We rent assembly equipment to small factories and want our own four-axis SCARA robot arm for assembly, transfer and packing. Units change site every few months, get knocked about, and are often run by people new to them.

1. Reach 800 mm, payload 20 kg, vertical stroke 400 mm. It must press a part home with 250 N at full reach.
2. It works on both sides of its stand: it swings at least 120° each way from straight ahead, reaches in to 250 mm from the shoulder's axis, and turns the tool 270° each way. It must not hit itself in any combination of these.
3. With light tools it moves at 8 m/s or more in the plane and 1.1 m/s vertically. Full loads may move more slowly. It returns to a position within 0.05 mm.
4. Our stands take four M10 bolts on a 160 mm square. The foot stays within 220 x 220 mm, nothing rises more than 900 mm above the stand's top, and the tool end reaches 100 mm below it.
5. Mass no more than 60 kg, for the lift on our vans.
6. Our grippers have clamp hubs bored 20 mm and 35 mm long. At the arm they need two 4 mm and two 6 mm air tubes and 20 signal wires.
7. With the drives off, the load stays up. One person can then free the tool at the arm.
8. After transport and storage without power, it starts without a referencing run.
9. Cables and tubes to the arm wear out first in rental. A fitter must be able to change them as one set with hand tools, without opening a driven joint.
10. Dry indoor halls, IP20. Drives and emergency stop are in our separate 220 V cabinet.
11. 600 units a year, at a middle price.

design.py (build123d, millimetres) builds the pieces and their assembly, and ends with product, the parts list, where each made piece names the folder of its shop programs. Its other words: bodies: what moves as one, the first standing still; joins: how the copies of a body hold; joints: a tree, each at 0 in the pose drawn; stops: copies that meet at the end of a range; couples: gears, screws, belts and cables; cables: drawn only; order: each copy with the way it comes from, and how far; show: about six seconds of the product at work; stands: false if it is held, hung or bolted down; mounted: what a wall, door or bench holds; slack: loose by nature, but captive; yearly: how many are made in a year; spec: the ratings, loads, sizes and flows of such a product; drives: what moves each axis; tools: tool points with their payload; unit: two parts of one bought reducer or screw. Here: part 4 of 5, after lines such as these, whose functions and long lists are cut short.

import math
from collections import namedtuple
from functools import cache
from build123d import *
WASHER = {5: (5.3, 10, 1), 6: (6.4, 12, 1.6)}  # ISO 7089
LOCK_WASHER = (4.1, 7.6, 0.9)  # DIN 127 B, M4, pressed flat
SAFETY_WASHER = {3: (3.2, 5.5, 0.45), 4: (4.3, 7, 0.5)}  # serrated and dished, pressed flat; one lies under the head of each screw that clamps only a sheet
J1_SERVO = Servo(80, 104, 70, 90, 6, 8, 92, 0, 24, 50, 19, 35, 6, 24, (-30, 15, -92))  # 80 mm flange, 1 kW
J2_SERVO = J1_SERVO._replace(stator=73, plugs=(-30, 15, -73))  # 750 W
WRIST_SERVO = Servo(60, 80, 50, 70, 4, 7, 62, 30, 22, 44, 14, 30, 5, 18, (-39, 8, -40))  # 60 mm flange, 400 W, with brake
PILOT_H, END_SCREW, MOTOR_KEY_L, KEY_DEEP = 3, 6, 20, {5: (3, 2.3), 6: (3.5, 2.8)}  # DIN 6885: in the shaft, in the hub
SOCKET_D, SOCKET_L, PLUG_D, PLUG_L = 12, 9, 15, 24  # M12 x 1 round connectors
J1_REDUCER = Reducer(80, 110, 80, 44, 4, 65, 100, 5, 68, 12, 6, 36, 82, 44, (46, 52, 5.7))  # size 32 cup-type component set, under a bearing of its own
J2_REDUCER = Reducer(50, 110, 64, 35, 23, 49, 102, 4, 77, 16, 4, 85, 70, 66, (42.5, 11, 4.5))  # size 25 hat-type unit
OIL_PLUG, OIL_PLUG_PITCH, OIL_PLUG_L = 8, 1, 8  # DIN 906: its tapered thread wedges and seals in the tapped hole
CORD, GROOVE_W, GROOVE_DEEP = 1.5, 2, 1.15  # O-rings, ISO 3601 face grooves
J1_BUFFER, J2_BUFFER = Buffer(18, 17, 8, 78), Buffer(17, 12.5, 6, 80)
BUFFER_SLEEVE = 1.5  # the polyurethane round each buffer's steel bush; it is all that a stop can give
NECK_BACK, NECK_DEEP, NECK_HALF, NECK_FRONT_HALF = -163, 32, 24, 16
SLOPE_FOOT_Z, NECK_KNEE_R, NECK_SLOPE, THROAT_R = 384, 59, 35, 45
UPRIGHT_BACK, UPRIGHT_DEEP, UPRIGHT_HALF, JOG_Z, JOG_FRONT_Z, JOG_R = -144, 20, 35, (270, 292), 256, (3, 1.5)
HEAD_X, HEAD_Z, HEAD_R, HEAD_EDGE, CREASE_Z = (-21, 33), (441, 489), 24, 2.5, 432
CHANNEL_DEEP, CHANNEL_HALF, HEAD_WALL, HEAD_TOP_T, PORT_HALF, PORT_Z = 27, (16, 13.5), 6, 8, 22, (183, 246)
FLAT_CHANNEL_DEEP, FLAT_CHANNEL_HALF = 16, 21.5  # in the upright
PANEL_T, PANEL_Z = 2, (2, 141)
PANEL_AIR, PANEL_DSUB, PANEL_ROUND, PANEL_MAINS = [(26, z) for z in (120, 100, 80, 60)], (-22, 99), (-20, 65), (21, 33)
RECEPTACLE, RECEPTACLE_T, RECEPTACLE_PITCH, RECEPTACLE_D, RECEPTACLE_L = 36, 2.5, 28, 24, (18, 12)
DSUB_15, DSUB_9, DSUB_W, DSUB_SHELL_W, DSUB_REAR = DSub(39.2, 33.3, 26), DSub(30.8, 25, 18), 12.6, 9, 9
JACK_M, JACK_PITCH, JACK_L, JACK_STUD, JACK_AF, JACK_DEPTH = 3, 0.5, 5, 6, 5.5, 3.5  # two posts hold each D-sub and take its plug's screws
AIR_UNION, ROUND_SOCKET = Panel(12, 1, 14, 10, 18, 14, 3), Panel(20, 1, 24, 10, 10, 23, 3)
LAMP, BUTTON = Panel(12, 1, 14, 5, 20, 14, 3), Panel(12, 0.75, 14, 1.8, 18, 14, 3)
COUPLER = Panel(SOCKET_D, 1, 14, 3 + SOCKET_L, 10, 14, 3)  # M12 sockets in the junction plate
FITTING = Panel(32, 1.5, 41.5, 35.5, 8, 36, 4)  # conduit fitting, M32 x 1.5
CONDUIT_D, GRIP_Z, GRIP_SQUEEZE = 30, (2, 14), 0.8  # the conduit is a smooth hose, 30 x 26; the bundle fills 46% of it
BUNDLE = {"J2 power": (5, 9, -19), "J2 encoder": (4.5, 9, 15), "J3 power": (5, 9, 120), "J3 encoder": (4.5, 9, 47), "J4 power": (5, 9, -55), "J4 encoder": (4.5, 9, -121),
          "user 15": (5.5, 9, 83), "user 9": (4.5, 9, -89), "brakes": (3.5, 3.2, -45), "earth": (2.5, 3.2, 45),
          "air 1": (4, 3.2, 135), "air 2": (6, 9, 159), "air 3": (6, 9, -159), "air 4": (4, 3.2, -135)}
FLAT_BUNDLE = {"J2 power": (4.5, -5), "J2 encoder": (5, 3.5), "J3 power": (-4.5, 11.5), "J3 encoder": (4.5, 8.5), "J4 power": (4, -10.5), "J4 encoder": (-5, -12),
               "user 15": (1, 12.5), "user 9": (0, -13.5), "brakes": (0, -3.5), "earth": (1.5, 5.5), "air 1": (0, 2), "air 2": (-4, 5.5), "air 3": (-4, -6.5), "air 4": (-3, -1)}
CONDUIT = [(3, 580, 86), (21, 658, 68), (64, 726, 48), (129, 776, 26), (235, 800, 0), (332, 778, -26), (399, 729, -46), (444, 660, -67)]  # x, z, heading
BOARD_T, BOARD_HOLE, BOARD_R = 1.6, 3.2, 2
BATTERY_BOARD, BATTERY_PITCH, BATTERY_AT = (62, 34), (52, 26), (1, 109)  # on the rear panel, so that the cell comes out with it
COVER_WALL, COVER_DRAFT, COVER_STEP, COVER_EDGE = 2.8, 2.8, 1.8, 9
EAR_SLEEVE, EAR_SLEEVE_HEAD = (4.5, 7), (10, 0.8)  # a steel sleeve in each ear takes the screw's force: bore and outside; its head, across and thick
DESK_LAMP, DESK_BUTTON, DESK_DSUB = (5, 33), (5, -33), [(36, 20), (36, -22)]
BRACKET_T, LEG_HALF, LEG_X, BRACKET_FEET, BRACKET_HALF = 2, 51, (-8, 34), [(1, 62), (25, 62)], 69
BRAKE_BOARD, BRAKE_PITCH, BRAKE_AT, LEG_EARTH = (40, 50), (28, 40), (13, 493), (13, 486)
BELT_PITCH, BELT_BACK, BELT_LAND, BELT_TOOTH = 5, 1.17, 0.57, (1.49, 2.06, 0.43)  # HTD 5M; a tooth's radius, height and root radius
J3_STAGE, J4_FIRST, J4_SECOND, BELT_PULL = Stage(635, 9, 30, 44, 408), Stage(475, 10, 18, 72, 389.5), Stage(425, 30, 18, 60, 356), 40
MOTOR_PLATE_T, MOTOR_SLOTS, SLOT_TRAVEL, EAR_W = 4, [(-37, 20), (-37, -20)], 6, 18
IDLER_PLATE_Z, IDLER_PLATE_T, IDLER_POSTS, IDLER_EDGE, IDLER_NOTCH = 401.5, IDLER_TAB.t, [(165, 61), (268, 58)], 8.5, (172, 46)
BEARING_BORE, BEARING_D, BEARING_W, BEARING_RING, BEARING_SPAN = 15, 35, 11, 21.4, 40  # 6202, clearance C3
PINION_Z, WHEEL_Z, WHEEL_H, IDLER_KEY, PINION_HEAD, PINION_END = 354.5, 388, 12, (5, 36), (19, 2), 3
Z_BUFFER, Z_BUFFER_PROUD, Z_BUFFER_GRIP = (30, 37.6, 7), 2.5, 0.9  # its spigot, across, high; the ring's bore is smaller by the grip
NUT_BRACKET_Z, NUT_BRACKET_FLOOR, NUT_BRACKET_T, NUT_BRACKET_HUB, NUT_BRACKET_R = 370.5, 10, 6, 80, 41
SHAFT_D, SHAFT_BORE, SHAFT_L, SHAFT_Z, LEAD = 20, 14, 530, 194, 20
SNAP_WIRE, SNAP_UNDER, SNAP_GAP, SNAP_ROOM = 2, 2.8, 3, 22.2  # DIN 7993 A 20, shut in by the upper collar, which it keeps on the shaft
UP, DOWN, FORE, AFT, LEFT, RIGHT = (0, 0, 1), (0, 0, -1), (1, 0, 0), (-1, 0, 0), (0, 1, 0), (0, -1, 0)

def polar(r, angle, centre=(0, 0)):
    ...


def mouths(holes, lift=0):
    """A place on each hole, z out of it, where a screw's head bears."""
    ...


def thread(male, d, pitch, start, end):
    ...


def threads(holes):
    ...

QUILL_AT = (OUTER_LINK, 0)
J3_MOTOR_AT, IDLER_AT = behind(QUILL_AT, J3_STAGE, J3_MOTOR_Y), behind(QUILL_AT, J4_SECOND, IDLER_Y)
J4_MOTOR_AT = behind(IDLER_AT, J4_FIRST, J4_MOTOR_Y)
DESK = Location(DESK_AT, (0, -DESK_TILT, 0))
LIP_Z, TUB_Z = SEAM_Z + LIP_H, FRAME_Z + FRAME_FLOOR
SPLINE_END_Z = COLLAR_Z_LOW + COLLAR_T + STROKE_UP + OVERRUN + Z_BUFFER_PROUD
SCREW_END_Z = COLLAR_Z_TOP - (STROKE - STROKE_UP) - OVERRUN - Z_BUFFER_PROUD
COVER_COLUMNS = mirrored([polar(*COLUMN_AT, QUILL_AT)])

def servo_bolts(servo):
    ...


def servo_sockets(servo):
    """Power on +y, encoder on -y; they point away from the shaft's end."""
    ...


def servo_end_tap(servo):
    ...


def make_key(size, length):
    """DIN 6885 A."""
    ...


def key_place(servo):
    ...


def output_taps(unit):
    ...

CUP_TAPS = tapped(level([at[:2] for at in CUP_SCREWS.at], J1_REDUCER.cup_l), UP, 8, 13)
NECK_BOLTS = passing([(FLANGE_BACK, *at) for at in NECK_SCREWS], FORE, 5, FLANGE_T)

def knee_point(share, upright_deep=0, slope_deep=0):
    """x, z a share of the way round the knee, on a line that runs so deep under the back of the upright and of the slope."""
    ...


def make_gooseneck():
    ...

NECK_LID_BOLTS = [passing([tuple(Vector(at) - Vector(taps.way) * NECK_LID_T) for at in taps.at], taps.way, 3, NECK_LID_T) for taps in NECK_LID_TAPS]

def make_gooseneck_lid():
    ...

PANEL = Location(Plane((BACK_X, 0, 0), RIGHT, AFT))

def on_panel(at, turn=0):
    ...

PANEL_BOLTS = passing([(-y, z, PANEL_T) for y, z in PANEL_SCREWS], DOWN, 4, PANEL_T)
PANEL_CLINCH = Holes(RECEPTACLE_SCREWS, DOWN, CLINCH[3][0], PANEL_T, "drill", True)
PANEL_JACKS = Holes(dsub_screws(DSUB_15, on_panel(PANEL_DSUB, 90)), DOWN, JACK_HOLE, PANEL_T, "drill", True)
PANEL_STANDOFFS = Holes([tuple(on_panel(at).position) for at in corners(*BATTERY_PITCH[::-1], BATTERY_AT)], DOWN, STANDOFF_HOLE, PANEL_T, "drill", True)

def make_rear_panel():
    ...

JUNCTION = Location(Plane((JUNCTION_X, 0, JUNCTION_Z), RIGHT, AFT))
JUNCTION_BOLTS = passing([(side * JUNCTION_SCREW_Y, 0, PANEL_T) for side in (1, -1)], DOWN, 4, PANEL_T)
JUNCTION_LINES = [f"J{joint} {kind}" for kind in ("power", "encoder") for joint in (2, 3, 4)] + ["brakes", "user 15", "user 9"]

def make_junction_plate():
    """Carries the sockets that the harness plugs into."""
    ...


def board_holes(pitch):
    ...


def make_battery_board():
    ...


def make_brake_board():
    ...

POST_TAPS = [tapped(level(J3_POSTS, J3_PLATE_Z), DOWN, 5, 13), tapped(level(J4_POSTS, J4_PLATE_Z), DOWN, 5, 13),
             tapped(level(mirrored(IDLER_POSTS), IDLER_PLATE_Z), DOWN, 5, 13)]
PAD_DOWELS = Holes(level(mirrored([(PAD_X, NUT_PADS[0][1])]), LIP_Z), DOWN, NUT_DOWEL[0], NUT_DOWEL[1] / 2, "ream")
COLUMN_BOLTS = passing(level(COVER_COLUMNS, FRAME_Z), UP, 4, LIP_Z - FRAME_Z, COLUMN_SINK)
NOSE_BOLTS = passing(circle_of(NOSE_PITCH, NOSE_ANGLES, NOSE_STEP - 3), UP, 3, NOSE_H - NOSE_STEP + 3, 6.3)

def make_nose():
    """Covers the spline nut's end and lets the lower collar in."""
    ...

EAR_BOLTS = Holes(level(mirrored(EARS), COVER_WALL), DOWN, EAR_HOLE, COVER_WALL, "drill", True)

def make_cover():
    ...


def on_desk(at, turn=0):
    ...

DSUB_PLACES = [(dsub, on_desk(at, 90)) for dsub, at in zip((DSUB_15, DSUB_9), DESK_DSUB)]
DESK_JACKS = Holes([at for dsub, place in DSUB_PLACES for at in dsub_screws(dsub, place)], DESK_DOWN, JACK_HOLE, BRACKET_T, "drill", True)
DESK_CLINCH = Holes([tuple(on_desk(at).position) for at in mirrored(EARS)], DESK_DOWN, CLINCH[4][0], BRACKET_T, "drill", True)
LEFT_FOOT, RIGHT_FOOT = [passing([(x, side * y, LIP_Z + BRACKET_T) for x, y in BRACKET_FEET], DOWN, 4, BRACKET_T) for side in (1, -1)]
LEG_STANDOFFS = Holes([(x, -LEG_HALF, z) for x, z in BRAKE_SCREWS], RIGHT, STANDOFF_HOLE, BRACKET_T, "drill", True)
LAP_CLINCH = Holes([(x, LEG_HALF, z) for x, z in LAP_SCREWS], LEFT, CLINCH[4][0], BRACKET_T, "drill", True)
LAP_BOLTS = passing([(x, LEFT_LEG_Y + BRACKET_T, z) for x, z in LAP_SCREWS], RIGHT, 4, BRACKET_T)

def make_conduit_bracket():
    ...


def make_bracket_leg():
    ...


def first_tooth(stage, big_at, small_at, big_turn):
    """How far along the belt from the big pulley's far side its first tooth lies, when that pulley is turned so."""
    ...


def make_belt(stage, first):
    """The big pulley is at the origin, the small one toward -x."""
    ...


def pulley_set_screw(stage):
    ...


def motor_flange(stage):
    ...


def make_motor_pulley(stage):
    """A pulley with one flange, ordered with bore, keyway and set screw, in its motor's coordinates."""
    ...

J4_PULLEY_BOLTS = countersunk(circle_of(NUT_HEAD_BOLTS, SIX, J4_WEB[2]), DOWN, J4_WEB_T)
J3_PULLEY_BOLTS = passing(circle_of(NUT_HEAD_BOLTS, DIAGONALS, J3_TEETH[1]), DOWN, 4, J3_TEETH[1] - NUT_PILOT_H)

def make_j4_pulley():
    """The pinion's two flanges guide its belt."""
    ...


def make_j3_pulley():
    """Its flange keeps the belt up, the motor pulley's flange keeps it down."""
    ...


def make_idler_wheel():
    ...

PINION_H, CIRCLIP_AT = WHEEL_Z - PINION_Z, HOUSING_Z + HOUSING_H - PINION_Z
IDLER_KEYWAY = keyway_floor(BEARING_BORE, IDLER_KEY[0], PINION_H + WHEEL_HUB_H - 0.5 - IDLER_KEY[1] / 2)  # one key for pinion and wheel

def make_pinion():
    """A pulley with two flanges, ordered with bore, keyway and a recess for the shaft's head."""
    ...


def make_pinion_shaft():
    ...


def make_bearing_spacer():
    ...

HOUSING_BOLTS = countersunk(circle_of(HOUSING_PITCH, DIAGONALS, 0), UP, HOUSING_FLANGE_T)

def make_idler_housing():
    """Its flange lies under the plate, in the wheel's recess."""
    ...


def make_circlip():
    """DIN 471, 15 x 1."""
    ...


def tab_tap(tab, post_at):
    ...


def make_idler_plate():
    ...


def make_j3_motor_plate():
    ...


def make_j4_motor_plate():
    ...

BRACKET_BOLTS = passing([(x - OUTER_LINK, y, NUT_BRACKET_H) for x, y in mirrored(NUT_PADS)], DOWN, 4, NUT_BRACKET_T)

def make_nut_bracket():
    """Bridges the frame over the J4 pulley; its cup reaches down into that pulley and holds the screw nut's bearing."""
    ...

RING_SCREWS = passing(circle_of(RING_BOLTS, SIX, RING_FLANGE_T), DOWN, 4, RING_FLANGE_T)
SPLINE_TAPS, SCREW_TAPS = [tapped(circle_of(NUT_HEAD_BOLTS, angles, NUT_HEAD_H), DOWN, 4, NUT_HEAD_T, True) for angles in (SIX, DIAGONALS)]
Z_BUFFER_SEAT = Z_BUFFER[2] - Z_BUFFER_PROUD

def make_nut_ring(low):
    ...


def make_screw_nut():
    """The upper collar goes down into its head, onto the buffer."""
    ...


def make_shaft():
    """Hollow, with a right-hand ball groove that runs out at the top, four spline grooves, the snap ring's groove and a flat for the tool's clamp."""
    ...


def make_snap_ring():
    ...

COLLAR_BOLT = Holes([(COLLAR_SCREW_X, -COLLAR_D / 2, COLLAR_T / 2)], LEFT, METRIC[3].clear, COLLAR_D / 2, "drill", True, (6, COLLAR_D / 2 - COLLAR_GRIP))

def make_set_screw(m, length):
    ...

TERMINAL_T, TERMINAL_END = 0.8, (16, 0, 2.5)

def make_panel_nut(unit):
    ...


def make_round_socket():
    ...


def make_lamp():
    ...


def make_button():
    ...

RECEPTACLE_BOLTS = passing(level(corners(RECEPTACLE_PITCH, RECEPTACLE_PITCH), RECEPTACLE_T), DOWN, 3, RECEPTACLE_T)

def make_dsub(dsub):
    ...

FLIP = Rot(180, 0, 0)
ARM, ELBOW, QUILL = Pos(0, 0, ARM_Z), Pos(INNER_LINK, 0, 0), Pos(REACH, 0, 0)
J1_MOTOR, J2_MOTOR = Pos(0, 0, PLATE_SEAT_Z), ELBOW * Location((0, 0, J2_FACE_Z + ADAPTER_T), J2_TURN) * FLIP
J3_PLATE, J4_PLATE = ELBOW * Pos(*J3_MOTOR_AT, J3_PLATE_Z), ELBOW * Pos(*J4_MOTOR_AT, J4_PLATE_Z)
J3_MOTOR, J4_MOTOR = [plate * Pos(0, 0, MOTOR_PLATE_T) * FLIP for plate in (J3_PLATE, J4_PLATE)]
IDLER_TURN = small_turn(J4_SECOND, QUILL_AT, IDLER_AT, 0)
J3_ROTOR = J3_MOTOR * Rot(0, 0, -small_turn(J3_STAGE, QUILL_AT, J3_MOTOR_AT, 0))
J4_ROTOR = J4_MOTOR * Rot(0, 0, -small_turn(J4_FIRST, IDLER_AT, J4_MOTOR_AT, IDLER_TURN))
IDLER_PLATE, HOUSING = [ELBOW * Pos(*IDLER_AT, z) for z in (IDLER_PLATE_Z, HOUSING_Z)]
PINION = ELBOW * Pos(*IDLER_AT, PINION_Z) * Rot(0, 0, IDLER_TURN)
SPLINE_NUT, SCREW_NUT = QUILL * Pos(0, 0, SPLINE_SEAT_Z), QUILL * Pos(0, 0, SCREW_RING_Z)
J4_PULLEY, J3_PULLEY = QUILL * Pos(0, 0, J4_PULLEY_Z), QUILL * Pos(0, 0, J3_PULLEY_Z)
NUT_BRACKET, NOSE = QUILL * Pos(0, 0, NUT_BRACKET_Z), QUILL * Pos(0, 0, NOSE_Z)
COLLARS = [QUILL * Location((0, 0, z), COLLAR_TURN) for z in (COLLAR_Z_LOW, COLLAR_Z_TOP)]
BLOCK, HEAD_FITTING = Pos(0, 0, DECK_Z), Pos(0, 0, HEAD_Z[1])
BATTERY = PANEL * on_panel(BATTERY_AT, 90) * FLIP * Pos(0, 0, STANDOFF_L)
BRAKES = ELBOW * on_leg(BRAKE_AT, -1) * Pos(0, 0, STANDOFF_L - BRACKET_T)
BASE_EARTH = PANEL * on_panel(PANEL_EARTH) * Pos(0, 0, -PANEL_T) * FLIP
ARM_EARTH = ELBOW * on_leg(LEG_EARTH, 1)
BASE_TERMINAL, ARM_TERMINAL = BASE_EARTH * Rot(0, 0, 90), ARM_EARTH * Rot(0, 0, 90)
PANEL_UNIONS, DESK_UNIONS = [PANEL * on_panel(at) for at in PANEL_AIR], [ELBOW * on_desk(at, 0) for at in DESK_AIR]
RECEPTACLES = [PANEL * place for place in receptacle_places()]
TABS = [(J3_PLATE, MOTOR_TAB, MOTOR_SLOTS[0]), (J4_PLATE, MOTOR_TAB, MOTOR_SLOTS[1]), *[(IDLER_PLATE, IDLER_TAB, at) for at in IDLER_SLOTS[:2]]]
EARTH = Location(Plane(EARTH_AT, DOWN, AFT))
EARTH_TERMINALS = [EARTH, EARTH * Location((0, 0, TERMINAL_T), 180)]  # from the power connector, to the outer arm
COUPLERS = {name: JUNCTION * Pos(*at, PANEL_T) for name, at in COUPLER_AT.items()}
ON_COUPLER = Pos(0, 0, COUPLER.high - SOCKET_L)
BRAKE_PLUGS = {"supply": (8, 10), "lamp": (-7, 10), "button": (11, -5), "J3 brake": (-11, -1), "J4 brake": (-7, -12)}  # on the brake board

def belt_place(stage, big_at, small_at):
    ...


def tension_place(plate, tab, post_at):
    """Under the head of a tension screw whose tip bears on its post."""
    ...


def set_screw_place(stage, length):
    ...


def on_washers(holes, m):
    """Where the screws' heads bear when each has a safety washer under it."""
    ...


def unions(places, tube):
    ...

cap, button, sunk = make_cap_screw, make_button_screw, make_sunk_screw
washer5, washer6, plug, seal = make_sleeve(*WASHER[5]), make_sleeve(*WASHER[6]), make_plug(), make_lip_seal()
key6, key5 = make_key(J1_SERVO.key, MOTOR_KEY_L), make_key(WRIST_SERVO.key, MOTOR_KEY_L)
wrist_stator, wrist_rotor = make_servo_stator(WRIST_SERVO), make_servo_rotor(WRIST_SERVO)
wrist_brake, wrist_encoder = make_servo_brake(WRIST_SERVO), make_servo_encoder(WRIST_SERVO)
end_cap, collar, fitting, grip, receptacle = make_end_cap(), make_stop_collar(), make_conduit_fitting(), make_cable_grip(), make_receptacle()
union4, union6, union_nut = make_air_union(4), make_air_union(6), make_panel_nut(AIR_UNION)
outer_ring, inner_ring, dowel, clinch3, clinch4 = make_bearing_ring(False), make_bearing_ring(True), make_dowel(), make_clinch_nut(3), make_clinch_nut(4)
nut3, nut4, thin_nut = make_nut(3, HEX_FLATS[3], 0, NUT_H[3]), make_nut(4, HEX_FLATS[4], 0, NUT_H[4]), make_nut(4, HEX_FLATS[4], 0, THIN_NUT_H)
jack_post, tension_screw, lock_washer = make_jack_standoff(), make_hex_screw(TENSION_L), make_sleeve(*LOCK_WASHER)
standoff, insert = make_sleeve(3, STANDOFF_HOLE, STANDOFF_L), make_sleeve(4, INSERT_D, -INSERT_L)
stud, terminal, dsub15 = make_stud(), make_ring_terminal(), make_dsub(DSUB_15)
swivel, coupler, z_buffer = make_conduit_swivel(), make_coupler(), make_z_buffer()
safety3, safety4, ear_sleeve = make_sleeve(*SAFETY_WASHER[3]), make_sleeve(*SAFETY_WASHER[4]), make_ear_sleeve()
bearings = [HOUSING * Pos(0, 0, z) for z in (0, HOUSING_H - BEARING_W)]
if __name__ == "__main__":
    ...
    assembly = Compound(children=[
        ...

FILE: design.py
        QUILL * Pos(0, 0, SPLINE_END_Z - Z_BUFFER_PROUD) * z_buffer,  # J3 buffer-1
        *[SPLINE_NUT * at * cap(4, 16) for at in mouths(RING_SCREWS)],  # Spline bearing screw
        J4_PULLEY * make_j4_pulley(),  # J4 pulley-1
        *[J4_PULLEY * at * sunk(10) for at in mouths(J4_PULLEY_BOLTS)],  # J4 pulley screw
        belt_place(J4_SECOND, QUILL_AT, IDLER_AT) * make_belt(J4_SECOND, first_tooth(J4_SECOND, QUILL_AT, IDLER_AT, 0)),  # J4 second belt-1
        PINION * make_pinion_shaft(),  # Pinion shaft-1
        PINION * Location(IDLER_KEYWAY) * make_key(*IDLER_KEY),  # Idler key-1
        PINION * make_pinion(),  # Pinion-1
        PINION * Pos(0, 0, PINION_H) * make_idler_wheel(),  # Idler wheel-1
        *[place * inner_ring for place in bearings],  # Idler bearing inner ring
        *[place * outer_ring for place in bearings],  # Idler bearing outer ring
        HOUSING * Pos(0, 0, BEARING_W) * make_bearing_spacer(),  # Bearing spacer-1
        PINION * Pos(0, 0, CIRCLIP_AT) * make_circlip(),  # Circlip-1
        HOUSING * make_idler_housing(),  # Idler housing-1
        *[HOUSING * at * sunk(8) for at in mouths(HOUSING_BOLTS)],  # Idler housing screw
        IDLER_PLATE * make_idler_plate(),  # Idler plate-1
        *[ELBOW * at * washer5 for at in mouths(POST_TAPS[2], IDLER_PLATE_T)],  # Idler plate washer
        *[ELBOW * at * cap(5, 16) for at in mouths(POST_TAPS[2], IDLER_PLATE_T + WASHER[5][2])],  # Idler plate screw
        belt_place(J4_FIRST, IDLER_AT, J4_MOTOR_AT) * make_belt(J4_FIRST, first_tooth(J4_FIRST, IDLER_AT, J4_MOTOR_AT, IDLER_TURN)),  # J4 first belt-1
        J4_PLATE * make_j4_motor_plate(),  # J4 motor plate-1
        J4_MOTOR * wrist_stator,  # J4 motor stator-1
        J4_ROTOR * wrist_rotor,  # J4 motor rotor-1
        J4_MOTOR * wrist_brake,  # J4 brake-1
        J4_MOTOR * wrist_encoder,  # J4 encoder-1
        J4_ROTOR * key_place(WRIST_SERVO) * key5,  # J4 key-1
        J4_ROTOR * make_motor_pulley(J4_FIRST),  # J4 motor pulley-1
        J4_ROTOR * set_screw_place(J4_FIRST, 4) * make_set_screw(4, 4),  # J4 set screw-1
        *[ELBOW * at * dowel for at in mouths(PAD_DOWELS, -PAD_DOWELS.deep)],  # Dowel
        NUT_BRACKET * make_nut_bracket(),  # Nut bracket-1
        *[NUT_BRACKET * at * cap(4, 16) for at in mouths(BRACKET_BOLTS)],  # Nut bracket screw
        SCREW_NUT * make_nut_ring(-NUT_BRACKET_FLOOR),  # Screw nut bearing-1
        SCREW_NUT * make_screw_nut(),  # Screw nut-1
        QUILL * Pos(0, 0, SCREW_END_Z - Z_BUFFER_SEAT) * z_buffer,  # J3 buffer-2
        QUILL * Pos(0, 0, SHAFT_Z) * make_shaft(),  # Shaft-1
        *[SCREW_NUT * at * cap(4, 16) for at in mouths(RING_SCREWS)],  # Screw bearing screw
        J3_PULLEY * make_j3_pulley(),  # J3 pulley-1
        *[J3_PULLEY * at * cap(4, 30) for at in mouths(J3_PULLEY_BOLTS)],  # J3 pulley screw
        belt_place(J3_STAGE, QUILL_AT, J3_MOTOR_AT) * make_belt(J3_STAGE, first_tooth(J3_STAGE, QUILL_AT, J3_MOTOR_AT, 0)),  # J3 belt-1
        J3_PLATE * make_j3_motor_plate(),  # J3 motor plate-1
        J3_MOTOR * wrist_stator,  # J3 motor stator-1
        J3_ROTOR * wrist_rotor,  # J3 motor rotor-1
        J3_MOTOR * wrist_brake,  # J3 brake-1
        J3_MOTOR * wrist_encoder,  # J3 encoder-1
        J3_ROTOR * key_place(WRIST_SERVO) * key5,  # J3 key-1
        J3_ROTOR * make_motor_pulley(J3_STAGE),  # J3 motor pulley-1
        J3_ROTOR * set_screw_place(J3_STAGE, 6) * make_set_screw(4, 6),  # J3 set screw-1
        *[ELBOW * at * washer5 for taps in POST_TAPS[:2] for at in mouths(taps, MOTOR_PLATE_T)],  # Motor plate washer
        *[ELBOW * at * cap(5, 16) for taps in POST_TAPS[:2] for at in mouths(taps, MOTOR_PLATE_T + WASHER[5][2])],  # Motor plate screw
        *[tension_place(*row) * tension_screw for row in TABS],  # Tension screw
        *[plate * mouths(tab_tap(tab, at), -tab.t)[0] * FLIP * thin_nut for plate, tab, at in TABS],  # Tension nut
        *[motor * at * cap(4, 12) for motor in (J3_MOTOR, J4_MOTOR) for at in mouths(servo_bolts(WRIST_SERVO))],  # Wrist motor screw
        *[motor * servo_sockets(WRIST_SERVO)[0] * plug for motor in (J3_MOTOR, J4_MOTOR)],  # Wrist power plug
        *[motor * servo_sockets(WRIST_SERVO)[1] * plug for motor in (J3_MOTOR, J4_MOTOR)],  # Wrist encoder plug
        NOSE * make_nose(),  # Nose-1
        *[NOSE * at * cap(3, 12) for at in mouths(NOSE_BOLTS)],  # Nose screw
        *[place * collar for place in COLLARS],  # Stop collar
        *[place * mouths(COLLAR_BOLT)[0] * cap(3, 12) for place in COLLARS],  # Collar screw
        QUILL * Pos(0, 0, SHAFT_Z + SHAFT_L - SNAP_UNDER) * make_snap_ring(),  # Snap ring-1
        ELBOW * make_conduit_bracket(),  # Conduit bracket-1
        ELBOW * make_bracket_leg(),  # Bracket leg-1
        *[ELBOW * at * safety4 for at in mouths(LAP_BOLTS)],  # Bracket leg washer
        *[ELBOW * at * button(4, 8) for at in on_washers(LAP_BOLTS, 4)],  # Bracket leg screw
        *[ELBOW * at * clinch4 for at in mouths(LAP_CLINCH)],  # Leg clinch nut
        *[ELBOW * at * safety4 for at in mouths(LEFT_FOOT) + mouths(RIGHT_FOOT)],  # Conduit bracket washer
        *[ELBOW * at * cap(4, 10) for at in on_washers(LEFT_FOOT, 4) + on_washers(RIGHT_FOOT, 4)],  # Conduit bracket screw
        *[ELBOW * at * FLIP * clinch4 for at in mouths(DESK_CLINCH, -BRACKET_T)],  # Clinch nut
        *[ELBOW * at * standoff for at in mouths(LEG_STANDOFFS, -BRACKET_T)],  # Standoff
        BRAKES * make_brake_board(),  # Brake board-1
        *[BRAKES * at * button(3, 6) for at in mouths(board_holes(BRAKE_PITCH))],  # Brake board screw
        ARM_EARTH * Pos(0, 0, -BRACKET_T) * stud,  # Arm earth stud-1
        ARM_TERMINAL * terminal,  # Arm earth terminal-1
        ARM_EARTH * Pos(0, 0, TERMINAL_T) * lock_washer,  # Arm earth washer-1
        ARM_EARTH * Pos(0, 0, TERMINAL_T + LOCK_WASHER[2]) * nut4,  # Arm earth nut-1
        ELBOW * DESK * fitting,  # Arm conduit fitting-1
        ELBOW * DESK * swivel,  # Arm conduit swivel-1
        ELBOW * DESK * Pos(0, 0, GRIP_Z[1]) * Rot(0, 180, 0) * grip,  # Arm cable grip-1
        ELBOW * DESK * make_panel_nut(FITTING),  # Fitting lock nut-1
        ELBOW * on_desk(DESK_LAMP) * make_lamp(),  # Lamp-1
        ELBOW * on_desk(DESK_LAMP) * make_panel_nut(LAMP),  # Lamp nut-1
        ELBOW * on_desk(DESK_BUTTON) * make_button(),  # Brake release button-1
        ELBOW * on_desk(DESK_BUTTON) * make_panel_nut(BUTTON),  # Button nut-1
        ELBOW * DSUB_PLACES[0][1] * dsub15,  # Arm 15-pin socket-1
        ELBOW * DSUB_PLACES[1][1] * make_dsub(DSUB_9),  # Arm 9-pin socket-1
        *[ELBOW * at * jack_post for at in mouths(DESK_JACKS, 1)],  # Arm jack post
        *[ELBOW * at * FLIP * nut3 for at in mouths(DESK_JACKS, -BRACKET_T)],  # Arm jack nut
        *[place * union4 for place in unions(DESK_UNIONS, 4)],  # Arm air union 4
        *[place * union6 for place in unions(DESK_UNIONS, 6)],  # Arm air union 6
        *[place * union_nut for place in DESK_UNIONS],  # Arm union nut
        ELBOW * make_cover(),  # Cover-1
        *[ELBOW * Pos(*at, LIP_Z) * FLIP * insert for at in COVER_COLUMNS],  # Cover insert
        *[ELBOW * at * cap(4, 50) for at in mouths(COLUMN_BOLTS)],  # Cover front screw
        *[ELBOW * DESK * at * ear_sleeve for at in mouths(EAR_BOLTS)],  # Cover sleeve
        *[ELBOW * DESK * at * button(4, 8) for at in mouths(EAR_BOLTS, EAR_SLEEVE_HEAD[1])],  # Cover top screw
        Location() * make_gooseneck(),  # Gooseneck-1
        *[at * button(5, 16) for at in mouths(NECK_BOLTS)],  # Gooseneck screw
        Location() * make_gooseneck_lid(),  # Gooseneck lid-1
        *[at * safety3 for holes in NECK_LID_BOLTS for at in mouths(holes)],  # Gooseneck lid washer
        *[at * button(3, 6) for holes in NECK_LID_BOLTS for at in on_washers(holes, 3)],  # Gooseneck lid screw
        HEAD_FITTING * fitting,  # Base conduit fitting-1
        HEAD_FITTING * swivel,  # Base conduit swivel-1
        HEAD_FITTING * Pos(0, 0, GRIP_Z[0]) * grip,  # Base cable grip-1
        *[place * terminal for place in EARTH_TERMINALS],  # Pedestal earth terminal
        EARTH * Pos(0, 0, 2 * TERMINAL_T) * lock_washer,  # Pedestal earth washer-1
        EARTH * Pos(0, 0, 2 * TERMINAL_T + LOCK_WASHER[2]) * cap(4, 10),  # Pedestal earth screw-1
        JUNCTION * make_junction_plate(),  # Junction plate-1
        *[JUNCTION * at * safety4 for at in mouths(JUNCTION_BOLTS)],  # Junction plate washer
        *[JUNCTION * at * cap(4, 10) for at in on_washers(JUNCTION_BOLTS, 4)],  # Junction plate screw
        *[place * coupler for place in COUPLERS.values()],  # Harness socket
        *[place * union_nut for place in COUPLERS.values()],  # Harness socket nut
        *[place * ON_COUPLER * plug for place in COUPLERS.values()],  # Harness plug
        PANEL * make_rear_panel(),  # Rear panel-1
        *[PANEL * at * FLIP * clinch3 for at in mouths(PANEL_CLINCH, -PANEL_T)],  # Panel clinch nut
        *[PANEL * at * FLIP * standoff for at in mouths(PANEL_STANDOFFS)],  # Panel standoff
        BATTERY * make_battery_board(),  # Battery board-1
        *[BATTERY * at * button(3, 6) for at in mouths(board_holes(BATTERY_PITCH))],  # Battery board screw
        *[PANEL * at * safety4 for at in mouths(PANEL_BOLTS)],  # Rear panel washer
        *[PANEL * at * button(4, 10) for at in on_washers(PANEL_BOLTS, 4)],  # Rear panel screw
        RECEPTACLES[0] * receptacle,  # Power connector-1
        RECEPTACLES[1] * receptacle,  # Encoder connector-1
        *[place * at * button(3, 8) for place in RECEPTACLES for at in mouths(RECEPTACLE_BOLTS)],  # Connector screw
        PANEL * on_panel(PANEL_DSUB, 90) * dsub15,  # Base 15-pin socket-1
        *[PANEL * at * jack_post for at in mouths(PANEL_JACKS, 1)],  # Base jack post
        *[PANEL * at * FLIP * nut3 for at in mouths(PANEL_JACKS, -PANEL_T)],  # Base jack nut
        PANEL * on_panel(PANEL_ROUND) * make_round_socket(),  # Base 9-pin socket-1
        PANEL * on_panel(PANEL_ROUND) * make_panel_nut(ROUND_SOCKET),  # Socket nut-1
        *[place * union4 for place in unions(PANEL_UNIONS, 4)],  # Base air union 4
        *[place * union6 for place in unions(PANEL_UNIONS, 6)],  # Base air union 6
        *[place * union_nut for place in PANEL_UNIONS],  # Base union nut
        BASE_EARTH * Pos(0, 0, -PANEL_T) * stud,  # Base earth stud-1
        BASE_TERMINAL * terminal,  # Base earth terminal-1
        BASE_EARTH * Pos(0, 0, TERMINAL_T) * lock_washer,  # Base earth washer-1
        BASE_EARTH * Pos(0, 0, TERMINAL_T + LOCK_WASHER[2]) * nut4,  # Base earth nut-1
    ])


# ================================================================ the parts list: body, name, copies
WHITE, BLUE, ZINC, BLACK = "#e6e6e4 paint", "#17348c paint", "zinc steel", "black plastic"
ALLOY, CASTING, SHEET, STEEL, MILD = "aluminium 6061-T6", "aluminium A356", "steel DC01", "steel C45", "mild steel S235"


def made(folder, material, finish):
    return {"folder": folder, "material": material, "finish": finish}


def standard(name, finish=None):
    return {"bought": name, **({"finish": finish} if finish else {})}


def bought(name, material, finish, grams, tapped_holes=(), **more):
    return {"bought": name, "material": material, "finish": finish, "grams": grams, **({"threads": list(tapped_holes)} if tapped_holes else {}), **more}

def socket_threads(servo):
    return [thread(True, SOCKET_D, 1, (at * Pos(0, 0, SOCKET_L)).position, at.position) for at in servo_sockets(servo)]


def through_panel(name, unit, material, finish, grams):
    return bought(name, material, finish, grams, [thread(True, unit.thread, unit.pitch, (0, 0, 0), (0, 0, -min(unit.rear, 12)))])


def panel_nut(unit, grams):
    return bought(f"lock nut M{unit.thread} x {unit.pitch}, {unit.nut} across flats, nickel brass", "brass C360", "nickel", grams,
                  [thread(False, unit.thread, unit.pitch, (0, 0, -PANEL_T), (0, 0, -PANEL_T - unit.nut_h))])


def belt(stage, grams):
    name = f"timing belt round-tooth 5 mm, polyurethane with carbon cords, {stage.width} wide, {BELT_PULL * stage.width} N, endless, {stage.length} long, {stage.length // BELT_PITCH} teeth"
    return bought(name, "rubber", "black rubber", grams, flexible=True)


def motor_pulley(stage, grams):
    name = f"timing pulley round-tooth 5 mm, {stage.small} teeth, for {stage.width} wide, one flange of {motor_flange(stage):.1f}, bored to 14 with keyway"
    return bought(name, ALLOY, "aluminium", grams, threads(pulley_set_screw(stage)))


def parallel_key(size, length):
    return bought(f"parallel key DIN6885 A {size} x {size} x {length}, steel C45", STEEL, "steel", round(size * size * length * 0.0073, 1))


def servo_plug(name):
    return bought(f"servo {name}, keyed, with ring nut M12 x 1", "PA6", BLACK, 14, [thread(False, SOCKET_D, 1, (0, 0, 1), (0, 0, SOCKET_L))])


def air_union(tube):
    return through_panel(f"bulkhead push-in union for {tube} mm tube, M12 x 1", AIR_UNION, "brass C360", "nickel", 18)


def o_ring(bore):
    return standard(f"ORING {bore}x{CORD}", "black rubber")


def safety_washer(m):
    bore, d, t = SAFETY_WASHER[m]
    return bought(f"serrated safety lock washer M{m}, type S, {bore} x {d} x {t}", "stainless spring steel 301", BRIGHT, round((d * d - bore * bore) * t * 0.0062, 2))


def buffer(unit):
    return bought(f"polyurethane stop buffer {unit.d} x {unit.h} with steel bush, sleeve {BUFFER_SLEEVE} thick, 95 Shore A, for M{unit.screw}", STEEL, "#8c8c8c plastic", round(unit.d * unit.h / 25))


J1_NAME, J2_NAME = [f"AC servo motor, 80 frame, 220 V, {power}, safety-rated 23-bit absolute encoder" for power in ("1 kW, 3.18 N m, 5.2 A", "750 W, 2.39 N m, 4.2 A")]
WRIST_NAME = "AC servo motor, 60 frame, 220 V, 400 W, 1.27 N m, 2.6 A, 24 V brake 1.5 N m, 23-bit absolute encoder"
J1_GEAR = f"strain wave reducer component set, cup type, high-torque series, size 32, {J1_REDUCER.ratio}:1, 153 N m, peak 395, 7,000 rpm in oil"
J2_GEAR = f"strain wave reducer unit, hat type, high-torque series, size 25, {J2_REDUCER.ratio}:1, 51 N m, peak 127, 5,600 rpm, with crossed roller bearing for 258 N m"
# No stock ring for this moment fits into the arm: it is made to order, with the 8 mm rollers of the stock 80 x 120 x 16.
J1_BEARING = "crossed roller bearing with mounting holes, sealed, 120 across, roller circle 92, 39 kN static, for 560 N m"
SCREW_NAME, SPLINE_NAME = "ball screw and spline shaft 20 x 530, lead 20, hollow, with rotary screw nut", "rotary ball spline nut 20 with support bearing"
POWER_PLUG, ENCODER_PLUG = servo_plug("power plug, 4 poles, 250 V, 16 A"), servo_plug("encoder plug, 8 poles, 30 V, 2 A")
JACK_POST = bought("male-female hexagon standoff M3 x 5 + 6, 5.5 across flats, brass", "brass C360", "brass", 1.23,
                   [thread(True, JACK_M, JACK_PITCH, (0, 0, -1.5 * JACK_PITCH), (0, 0, -JACK_STUD)), thread(False, JACK_M, JACK_PITCH, (0, 0, JACK_L), (0, 0, JACK_L - JACK_DEPTH))])
EARTH_WASHER = bought("spring lock washer M4, DIN 127 B, 4.1 x 7.6 x 0.9", "spring steel", ZINC, 0.2)
SEAL = bought("rotary shaft seal 19 x 32 x 7, type A, fkm", "rubber FKM", "black rubber", 8)
TAPER_PLUG = bought(f"taper plug DIN 906 M{OIL_PLUG} x {OIL_PLUG_PITCH}, {OIL_PLUG_L} long, hexagon socket, steel, coated with thread sealant", "steel", ZINC, 2.5,
                    [thread(True, OIL_PLUG, OIL_PLUG_PITCH, (0, 0, 0), (0, 0, -OIL_PLUG_L))])
FITTING_NAME = "swivel conduit fitting M32 x 1.5 for 30 mm conduit, polyamide"
CONDUIT_FITTING, CONDUIT_SWIVEL = through_panel(FITTING_NAME, FITTING, "PA6", "#e6e6e4 plastic", 18), bought(FITTING_NAME, "PA6", "#e6e6e4 plastic", 14)
HARNESS_SOCKET = bought("panel socket M12 x 1, each keyed for its line, 250 V 12 A for power, 30 V 2 A for signals", "zinc", "nickel", 14,
                        [thread(True, SOCKET_D, 1, (0, 0, 0), (0, 0, -COUPLER.rear)), thread(True, SOCKET_D, 1, (0, 0, COUPLER.high), (0, 0, COUPLER.high - SOCKET_L))])
J3_BUFFER = bought(f"polyurethane buffer ring {Z_BUFFER[0] - Z_BUFFER_GRIP:g} x {Z_BUFFER[1]} x {Z_BUFFER[2]}, 92 Shore A", "TPU", "#8c8c8c plastic", 3.5)
CABLE_GRIP = bought("slit multi-hole grommet, strain relief for 14 cables in an M32 fitting", "rubber NBR", "black rubber", 4)
COVER_SLEEVE = bought(f"headed compression limiter sleeve for M4, {EAR_SLEEVE[0]} x {EAR_SLEEVE[1]} x {COVER_WALL}, head {EAR_SLEEVE_HEAD[0]}, steel", "free-cutting steel 11SMnPb30", ZINC, 0.9)
TERMINAL = bought("bare crimp ring lug for M4, 2.5 mm2", "copper", "tin", 0.8)
USER_15 = bought("D-sub socket, 15 poles, 5 A", SHEET, "nickel", 9)
WRIST_STATOR = bought(WRIST_NAME, "steel", "black paint", 900, socket_threads(WRIST_SERVO))
WRIST_ROTOR, WRIST_BRAKE, WRIST_ENCODER = bought(WRIST_NAME, "steel", "steel", 320), bought(WRIST_NAME, "steel", "black paint", 450), bought(WRIST_NAME, "PA6", BLACK, 60)
DARK, BRIGHT = "blackened steel", "stainless steel"
PARTS = {
    "base": {
        "Pedestal": (1, made("pedestal", "cast iron", WHITE)), "Blanking screw": (2, standard("ISO4762 M8x12", WHITE)),
        "Stop block": (1, made("stop_block", MILD, DARK)), "Stop block screw": (2, standard("ISO4762 M8x20", DARK)),
        "J1 plate": (1, made("j1_plate", STEEL, DARK)), "J1 plate screw": (8, standard("ISO4762 M6x25")), "J1 seal": (1, SEAL),
        "J1 motor stator": (1, bought(J1_NAME, "steel", "black paint", 2400, socket_threads(J1_SERVO))), "J1 encoder": (1, bought(J1_NAME, "PA6", BLACK, 80)),
        "J1 power plug": (1, POWER_PLUG), "J1 encoder plug": (1, ENCODER_PLUG), "J1 motor screw": (4, standard("ISO4762 M6x20")), "J1 input O-ring": (1, o_ring(J1_REDUCER.ring)),
        "J1 circular spline": (1, bought(J1_GEAR, "steel", DARK, 620)), "J1 housing": (1, made("j1_housing", STEEL, WHITE)), "J1 reducer screw": (12, standard("ISO4762 M5x40")),
        "J1 bearing ring": (1, bought(J1_BEARING, "steel", DARK, 720)), "J1 bearing screw": (12, standard("ISO4762 M4x30")),
        "Pedestal earth terminal": (2, TERMINAL), "Pedestal earth washer": (1, EARTH_WASHER), "Pedestal earth screw": (1, standard("ISO4762 M4x10", ZINC)),
        "Junction plate": (1, made("junction_plate", SHEET, ZINC)), "Junction plate washer": (2, safety_washer(4)), "Junction plate screw": (2, standard("ISO4762 M4x10")),
        "Harness socket": (len(COUPLERS), HARNESS_SOCKET),
        "Harness socket nut": (len(COUPLERS), panel_nut(COUPLER, 1.5)), "Harness plug": (len(COUPLERS), servo_plug("harness plug, 4 to 17 poles")),
        "Gooseneck": (1, made("gooseneck", CASTING, WHITE)), "Gooseneck screw": (4, standard("ISO7380 M5x16", BRIGHT)),
        "Gooseneck lid": (1, made("gooseneck_lid", SHEET, WHITE)), "Gooseneck lid washer": (10, safety_washer(3)), "Gooseneck lid screw": (10, standard("ISO7380 M3x6", BRIGHT)),
        "Base conduit fitting": (1, CONDUIT_FITTING), "Base cable grip": (1, CABLE_GRIP),
        "Panel clinch nut": (8, standard("CLINCH M3")), "Panel standoff": (4, standard("STANDOFF M3x6")),
        "Battery board": (1, made("battery_board", "FR4", "green")), "Battery board screw": (4, standard("ISO7380 M3x6")),
        "Rear panel": (1, made("rear_panel", SHEET, WHITE)), "Rear panel washer": (4, safety_washer(4)), "Rear panel screw": (4, standard("ISO7380 M4x10", BRIGHT)),
        "Power connector": (1, bought("flanged round connector, 19 poles, 250 V, 13 A, key position N", "zinc", "nickel", 70)),
        "Encoder connector": (1, bought("flanged round connector, 19 poles, 250 V, 13 A, key position W", "zinc", "nickel", 70)), "Connector screw": (8, standard("ISO7380 M3x8", BRIGHT)),
        "Base 15-pin socket": (1, USER_15), "Base jack post": (2, JACK_POST), "Base jack nut": (2, standard("ISO4032 M3")),
        "Base 9-pin socket": (1, through_panel("GX aviation connector, 20 mm panel socket, 9 pins, 125 V, 5 A", ROUND_SOCKET, "zinc", "nickel", 16)),
        "Socket nut": (1, panel_nut(ROUND_SOCKET, 4)), "Base air union 4": (2, air_union(4)), "Base air union 6": (2, air_union(6)), "Base union nut": (4, panel_nut(AIR_UNION, 1.5)),
        "Base earth stud": (1, standard("STUD M4x10")), "Base earth terminal": (1, TERMINAL), "Base earth washer": (1, EARTH_WASHER), "Base earth nut": (1, standard("ISO4032 M4"))},
    "J1 rotor": {
        "J1 motor rotor": (1, bought(J1_NAME, "steel", "steel", 800, threads(servo_end_tap(J1_SERVO)))), "J1 key": (1, parallel_key(J1_SERVO.key, MOTOR_KEY_L)),
        "J1 wave generator": (1, bought(J1_GEAR, "steel", "steel", 400)), "J1 end washer": (1, standard("ISO7089 M6")), "J1 end screw": (1, standard("ISO4762 M6x16"))},
    "inner arm": {
        "J1 flexspline": (1, bought(J1_GEAR, "steel", "steel", 180)), "J1 clamp ring": (1, made("clamp_ring", STEEL, DARK)), "J1 flexspline screw": (8, standard("ISO4762 M8x20")),
        "J1 output ring": (1, bought(J1_BEARING, "steel", "steel", 1080, threads(output_taps(J1_REDUCER)) + threads(CUP_TAPS))), "Oil plug": (1, TAPER_PLUG),
        "J1 output O-ring": (1, o_ring(J1_REDUCER.out_ring)), "Inner arm": (1, made("inner_arm", ALLOY, WHITE)),
        "Shoulder screw": (12, standard("ISO4762 M6x16")), "Elbow screw": (16, standard("ISO4762 M4x20")),
        "J1 buffer": (1, buffer(J1_BUFFER)), "J1 buffer screw": (1, standard("ISO4762 M8x20")), "J2 buffer": (1, buffer(J2_BUFFER)), "J2 buffer screw": (1, standard("ISO4762 M6x16")),
        "Shoulder lid": (1, made("shoulder_lid", SHEET, WHITE)), "Shoulder lid washer": (4, safety_washer(4)), "Shoulder lid screw": (4, standard("ISO7380 M4x8", BRIGHT)),
        "Elbow lid": (1, made("elbow_lid", SHEET, WHITE)), "Elbow lid washer": (4, safety_washer(4)), "Elbow lid screw": (4, standard("ISO7380 M4x8", BRIGHT)),
        "End cap": (2, made("end_cap", "ABS", "#17348c plastic")), "End cap screw": (8, standard("ISO4762 M3x10", DARK)),
        "J2 output O-ring": (1, o_ring(J2_REDUCER.out_ring)), "J2 output ring": (1, bought(J2_GEAR, "steel", "steel", 330)),
        "J2 circular spline": (1, bought(J2_GEAR, "steel", "steel", 500, threads(output_taps(J2_REDUCER))))},
    "outer arm": {
        "Outer frame": (1, made("outer_frame", CASTING, BLUE)),
        "J2 bearing ring": (1, bought(J2_GEAR, "steel", "steel", 360)), "J2 flexspline": (1, bought(J2_GEAR, "steel", "steel", 230)),
        "J2 input O-ring": (1, o_ring(J2_REDUCER.ring)), "J2 adapter": (1, made("j2_adapter", ALLOY, "aluminium")), "J2 reducer screw": (12, standard("ISO4762 M4x40")),
        "J2 seal": (1, SEAL), "J2 motor stator": (1, bought(J2_NAME, "steel", "black paint", 1850, socket_threads(J2_SERVO))), "J2 encoder": (1, bought(J2_NAME, "PA6", BLACK, 80)),
        "J2 power plug": (1, POWER_PLUG), "J2 encoder plug": (1, ENCODER_PLUG), "J2 motor screw": (4, standard("ISO4762 M6x20")),
        "Spline nut bearing": (1, bought(SPLINE_NAME, "steel", "steel", 240)), "Spline bearing screw": (6, standard("ISO4762 M4x16")),
        "J4 second belt": (1, belt(J4_SECOND, 40)), "J4 first belt": (1, belt(J4_FIRST, 15)), "J3 belt": (1, belt(J3_STAGE, 19)),
        "Idler bearing outer ring": (2, standard("BEARING 6202")), "Idler housing": (1, made("idler_housing", ALLOY, "aluminium")),
        "Idler housing screw": (4, standard("ISO10642 M4x8")), "Idler plate": (1, made("idler_plate", MILD, ZINC)),
        "Idler plate washer": (4, standard("ISO7089 M5")), "Idler plate screw": (4, standard("ISO4762 M5x16")),
        "J4 motor plate": (1, made("j4_motor_plate", MILD, ZINC)), "J4 motor stator": (1, WRIST_STATOR), "J4 brake": (1, WRIST_BRAKE), "J4 encoder": (1, WRIST_ENCODER),
        "J3 motor plate": (1, made("j3_motor_plate", MILD, ZINC)), "J3 motor stator": (1, WRIST_STATOR), "J3 brake": (1, WRIST_BRAKE), "J3 encoder": (1, WRIST_ENCODER),
        "Motor plate washer": (6, standard("ISO7089 M5")), "Motor plate screw": (6, standard("ISO4762 M5x16")),
        "Tension screw": (len(TABS), standard("ISO4017 M4x20")), "Tension nut": (len(TABS), standard("ISO4035 M4")),
        "Wrist motor screw": (8, standard("ISO4762 M4x12")), "Wrist power plug": (2, servo_plug("power plug, 6 poles, 250 V, 8 A")), "Wrist encoder plug": (2, ENCODER_PLUG),
        "Dowel": (2, standard("ISO2338 4x12")), "Nut bracket": (1, made("nut_bracket", ALLOY, "aluminium")), "Nut bracket screw": (4, standard("ISO4762 M4x16")),
        "Screw nut bearing": (1, bought(SCREW_NAME, "steel", "steel", 175)), "Screw bearing screw": (6, standard("ISO4762 M4x16")),
        "Nose": (1, made("nose", ALLOY, BLUE)), "Nose screw": (3, standard("ISO4762 M3x12", DARK)),
        "Conduit bracket": (1, made("conduit_bracket", SHEET, ZINC)), "Conduit bracket washer": (4, safety_washer(4)), "Conduit bracket screw": (4, standard("ISO4762 M4x10")),
        "Bracket leg": (1, made("bracket_leg", SHEET, ZINC)), "Bracket leg washer": (2, safety_washer(4)), "Bracket leg screw": (2, standard("ISO7380 M4x8")),
        "Leg clinch nut": (2, standard("CLINCH M4")), "Clinch nut": (4, standard("CLINCH M4")), "Standoff": (4, standard("STANDOFF M3x6")),
        "Brake board": (1, made("brake_board", "FR4", "green")), "Brake board screw": (4, standard("ISO7380 M3x6")),
        "Arm earth stud": (1, standard("STUD M4x10")), "Arm earth terminal": (1, TERMINAL), "Arm earth washer": (1, EARTH_WASHER), "Arm earth nut": (1, standard("ISO4032 M4")),
        "Arm conduit fitting": (1, CONDUIT_FITTING), "Arm cable grip": (1, CABLE_GRIP), "Fitting lock nut": (1, panel_nut(FITTING, 11)),
        "Lamp": (1, through_panel("signal lamp 12 mm, threaded brass body, green LED, 24 V, 20 mA", LAMP, "brass C360", "#30b040 plastic", 8)), "Lamp nut": (1, panel_nut(LAMP, 1.5)),
        "Brake release button": (1, through_panel("momentary push button for a 12 mm hole, normally open, 24 V, 2 A", BUTTON, "stainless steel 304", BRIGHT, 6)), "Button nut": (1, panel_nut(BUTTON, 1.1)),
        "Arm 15-pin socket": (1, USER_15), "Arm 9-pin socket": (1, bought("D-sub socket, 9 poles, 5 A", SHEET, "nickel", 7)),
        "Arm jack post": (4, JACK_POST), "Arm jack nut": (4, standard("ISO4032 M3")),
        "Arm air union 4": (2, air_union(4)), "Arm air union 6": (2, air_union(6)), "Arm union nut": (4, panel_nut(AIR_UNION, 1.5)),
        "Cover": (1, made("cover", "PC-ABS", "#f2f2f0 plastic")), "Cover insert": (2, standard("INSERT M4x6")),
        "Cover front screw": (2, standard("ISO4762 M4x50", DARK)), "Cover sleeve": (4, COVER_SLEEVE), "Cover top screw": (4, standard("ISO7380 M4x8", BRIGHT))},
    "J2 rotor": {
        "J2 motor rotor": (1, bought(J2_NAME, "steel", "steel", 620, threads(servo_end_tap(J2_SERVO)))), "J2 key": (1, parallel_key(J2_SERVO.key, MOTOR_KEY_L)),
        "J2 wave generator": (1, bought(J2_GEAR, "steel", "steel", 290)), "J2 end washer": (1, standard("ISO7089 M6")), "J2 end screw": (1, standard("ISO4762 M6x16"))},
    "J3 rotor": {
        "J3 motor rotor": (1, WRIST_ROTOR), "J3 key": (1, parallel_key(WRIST_SERVO.key, MOTOR_KEY_L)), "J3 motor pulley": (1, motor_pulley(J3_STAGE, 56)),
        "J3 set screw": (1, standard("ISO4026 M4x6"))},
    "J4 rotor": {
        "J4 motor rotor": (1, WRIST_ROTOR), "J4 key": (1, parallel_key(WRIST_SERVO.key, MOTOR_KEY_L)), "J4 motor pulley": (1, motor_pulley(J4_FIRST, 19)),
        "J4 set screw": (1, standard("ISO4026 M4x4"))},
    "idler": {
        "Pinion shaft": (1, made("pinion_shaft", STEEL, DARK)), "Idler key": (1, parallel_key(*IDLER_KEY)), "Idler wheel": (1, made("idler_wheel", ALLOY, "anodised aluminium")),
        "Pinion": (1, bought(f"timing pulley round-tooth 5 mm, {J4_SECOND.small} teeth, for {J4_SECOND.width} wide, two flanges, steel, bored to 15 with keyway", STEEL, DARK, 85)),
        "Idler bearing inner ring": (2, standard("BEARING 6202")), "Bearing spacer": (1, made("bearing_spacer", ALLOY, "aluminium")),
        "Circlip": (1, bought("shaft circlip DIN 471 15 x 1, groove 14.3 x 1.1", "spring steel", DARK, 0.7, flexible=True))},
    "spline nut": {
        "Spline nut": (1, bought(SPLINE_NAME, "steel", "steel", 300, threads(SPLINE_TAPS))), "J4 pulley": (1, made("j4_pulley", ALLOY, "anodised aluminium")),
        "J4 pulley screw": (6, standard("ISO10642 M4x10")), "J3 buffer": (2, J3_BUFFER)},
    "screw nut": {
        "Screw nut": (1, bought(SCREW_NAME, "steel", "steel", 250, threads(SCREW_TAPS))), "J3 pulley": (1, made("j3_pulley", ALLOY, "anodised aluminium")),
        "J3 pulley screw": (4, standard("ISO4762 M4x30"))},
    "shaft": {
        "Shaft": (1, bought(SCREW_NAME, "bearing steel 100Cr6", "chrome", 610)), "Stop collar": (2, made("stop_collar", "stainless steel 303", BRIGHT)),
        "Collar screw": (2, standard("ISO4762 M3x12", DARK)),
        "Snap ring": (1, bought("round wire circlip for shafts, DIN 7993 A 20, wire 2", "spring steel", DARK, 1.5, flexible=True))},
    "base swivel": {"Base conduit swivel": (1, CONDUIT_SWIVEL)},
    "arm swivel": {"Arm conduit swivel": (1, CONDUIT_SWIVEL)},
}
COUNT = {name: count for parts in PARTS.values() for name, (count, _) in parts.items()}


def copies(*names):
    """All copies of these pieces; a name with its number stands for itself."""
    return [copy for name in names for copy in ([f"{name}-{k + 1}" for k in range(COUNT[name])] if name in COUNT else [name])]


BODIES = {body: copies(*parts) for body, parts in PARTS.items()}
BODIES["screw nut"].append(BODIES["spline nut"].pop())  # the upper J3 buffer


# ================================================================ the harness
def way_point(body, place, at=(0, 0, 0), way=UP):
    """A cable's point and heading, given in a place's coordinates."""
    point = (place * Pos(at)).position
    return [body, list(point), list(((place * Pos(Vector(at) + Vector(way))).position - point).normalized())]


def station(body, x, z, heading, across=(0, 0), squeeze=1.0):
    """The same for a cable that lies so far from the middle of the bundle."""
    return way_point(body, Pos(x, 0, z) * Rot(0, 90 - heading, 0), (across[0] * squeeze, across[1], 0))


def between(start, end, z, share=0.5):
    """A level point on the way from one cable point to the next."""
    a, b = Vector(start[1]), Vector(end[1])
    middle = a + (b - a) * share
    return [end[0], [middle.X, middle.Y, z], list(Vector(b.X - a.X, b.Y - a.Y).normalized())]


def arch(across=(0, 0)):
    """From the gooseneck's fitting to the one on the outer arm."""
    # The arch stands free between its two swivels; its points ride on the inner arm
    return [way_point("base", HEAD_FITTING, (*across, FITTING.high)), *[station("inner arm", *row, across) for row in CONDUIT],
            way_point("outer arm", ELBOW * DESK, (-across[0], across[1], FITTING.high), DOWN)]


RISER_X, RISER_Z, CHANNEL_X = -79, 170, NECK_BACK + CHANNEL_DEEP / 2
SWING = (RISER_X - CHANNEL_X) / 2


def trunk(across, flat):
    """From the pedestal up the gooseneck, where the bundle lies flat in the upright, and through the conduit."""
    (x, z), knee = [knee_point(share, FLAT_CHANNEL_DEEP / 2, CHANNEL_DEEP / 2) for share in (0, 1)]
    rows = [(RISER_X, RISER_Z, 90, across), (RISER_X - SWING, RISER_Z + SWING, 180, across), (CHANNEL_X, RISER_Z + 2 * SWING, 90, across), (x, JOG_Z[1], 90, flat), (x, z, 90, flat),
            (*knee, NECK_SLOPE, across), (*polar(45, NECK_SLOPE, knee), NECK_SLOPE, across)]
    return [*[station("base", *row) for row in rows], station("base", -15, 462, NECK_SLOPE, across, 0.45), station("base", 0, HEAD_Z[1] + GRIP_Z[0], 90, across),
            *arch(across), way_point("outer arm", ELBOW * DESK, (-across[0], across[1], -FITTING.rear + 3), DOWN)]


def harness(name, finish, start, end, dip=None, share=0.5):
    """A line from the pedestal to the outer arm, where it may dip to a level on its way."""
    d, *across = BUNDLE[name]
    points = trunk(polar(*across), FLAT_BUNDLE[name])
    rise = [[start[0], [points[0][1][0], (2 * start[1][1] + points[0][1][1]) / 3, start[1][2] + 30], list(UP)]] if start[1][2] < 90 else []
    return {"d": d, "finish": finish, "through": [start, *rise, *points, *([between(points[-1], end, dip, share)] if dip else []), end]}


LOOP_X, LOOP_Z, LOOP_PITCH = (-70, 5, 32), 24, 6


def service_loop(y, end):
    """From the rear panel under the junction plate, and back to an end before it: the slack on which the panel comes out."""
    return [*[way_point("base", Location(), (x, y, LOOP_Z), FORE) for x in LOOP_X[:2]], way_point("base", Location(), (LOOP_X[2], (y + end[1][1]) / 2, (LOOP_Z + end[1][2]) / 2 + 5)), end]


def plugged(name, finish, start, end, dip=None, share=0.5):
    """The panel's lead to a socket of the junction plate, and the harness's cable from its plug."""
    lane = (len(JUNCTION_LINES) // 2 - JUNCTION_LINES.index(name)) * LOOP_PITCH
    return [lead(BUNDLE[name][0], finish, start, *service_loop(lane, way_point("base", COUPLERS[name], (0, 0, -COUPLER.rear)))),
            harness(name, finish, way_point("base", COUPLERS[name] * ON_COUPLER, (0, 0, PLUG_L)), end, dip, share)]


def lead(d, finish, *points):
    return {"d": d, "finish": finish, "through": list(points)}


def from_power(x, y):
    return way_point("base", RECEPTACLES[0], (x, y, -RECEPTACLE_L[1]), DOWN)


def from_signal(x, y):
    return way_point("base", RECEPTACLES[1], (x, y, -RECEPTACLE_L[1]), DOWN)


def into_plug(body, motor, servo, k, x=0):
    return way_point(body, motor * servo_sockets(servo)[k], (x, 0, PLUG_L), DOWN)


def into_board(name):
    return way_point("outer arm", BRAKES, (*BRAKE_PLUGS[name], BOARD_T), DOWN)


def reverse(point):
    return [point[0], point[1], [-v for v in point[2]]]


def air_line(k):
    start, end = way_point("base", PANEL_UNIONS[k], (0, 0, -AIR_UNION.rear), DOWN), way_point("outer arm", DESK_UNIONS[k], (0, 0, -AIR_UNION.rear))
    return harness(f"air {k + 1}", "blue plastic", start, end, 499, 0.55)


def motor_cables(joint, motor, servo, dip=None):
    return [*plugged(f"J{joint} power", "orange rubber", from_power(joint * 4 - 12, -4), into_plug("outer arm", motor, servo, 0), dip, 0.4),
            *plugged(f"J{joint} encoder", "black rubber", from_signal(joint * 4 - 12, -4), into_plug("outer arm", motor, servo, 1), dip, 0.4)]


def j1_cable(d, finish, start, k):
    end, side = into_plug("base", J1_MOTOR, J1_SERVO, k), 1 - 2 * k
    return lead(d, finish, start, *service_loop(side * 31, way_point("base", Location(), (-8, end[1][1], end[1][2] - 18), AFT)), end)


def brake_lead(name, motor):
    start, end = reverse(into_board(name)), into_plug("outer arm", motor, WRIST_SERVO, 0, 2)
    body, (x, y, z), way = between(start, end, start[1][2], 0.55)
    return lead(2.5, "black rubber", start, [body, [x, y + 10, z], way], end)


# Supplies, all from the cabinet, whose drives, overload guards and stop circuit are left out:
#   220 V three-phase from four servo drives, limited to the joints' peaks, 11 A for J1, 6 A for J2, 7.8 A each for J3 and J4: power connector,
#     orange cables, the motors' power plugs.
#   24 V, 0.7 A, for the brakes: power connector, grey cable, brake board. The cabinet's brake output, or the fused release button, feeds both brakes
#     through diodes; the lamp shows the brake output. A 33 V suppressor across each coil lets its brake close in 20 ms. The emergency stop brakes by the motors,
#     cuts this output, and cuts the drives once the brakes have closed; without power the drives short the motors' windings.
#   5 V, 0.2 A for each encoder, with its serial line: encoder connector, black cables. 3.6 V from the fused cell on the battery board keeps their
#     count of turns; it joins the encoder cables behind the connector.
#   Protective earth: one pole of the power connector (12 are the motors', 3 the brakes'), to the rear panel's stud and the pedestal's earth screw, and from there to the
#     stud on the conduit bracket. The motor cables' earth cores end on the junction plate. It, the gooseneck and its lid are screwed on over bare metal.
#   For the tool: 15 and 9 user lines and four air tubes, from the rear panel to the top of the cover.
BASE_PE, ARM_PE = way_point("base", BASE_TERMINAL, TERMINAL_END, FORE), way_point("outer arm", ARM_TERMINAL, TERMINAL_END, AFT)
LAMP_END, BUTTON_END = [way_point("outer arm", ELBOW * on_desk(at), (0, 0, -unit.rear), DOWN) for at, unit in ((DESK_LAMP, LAMP), (DESK_BUTTON, BUTTON))]
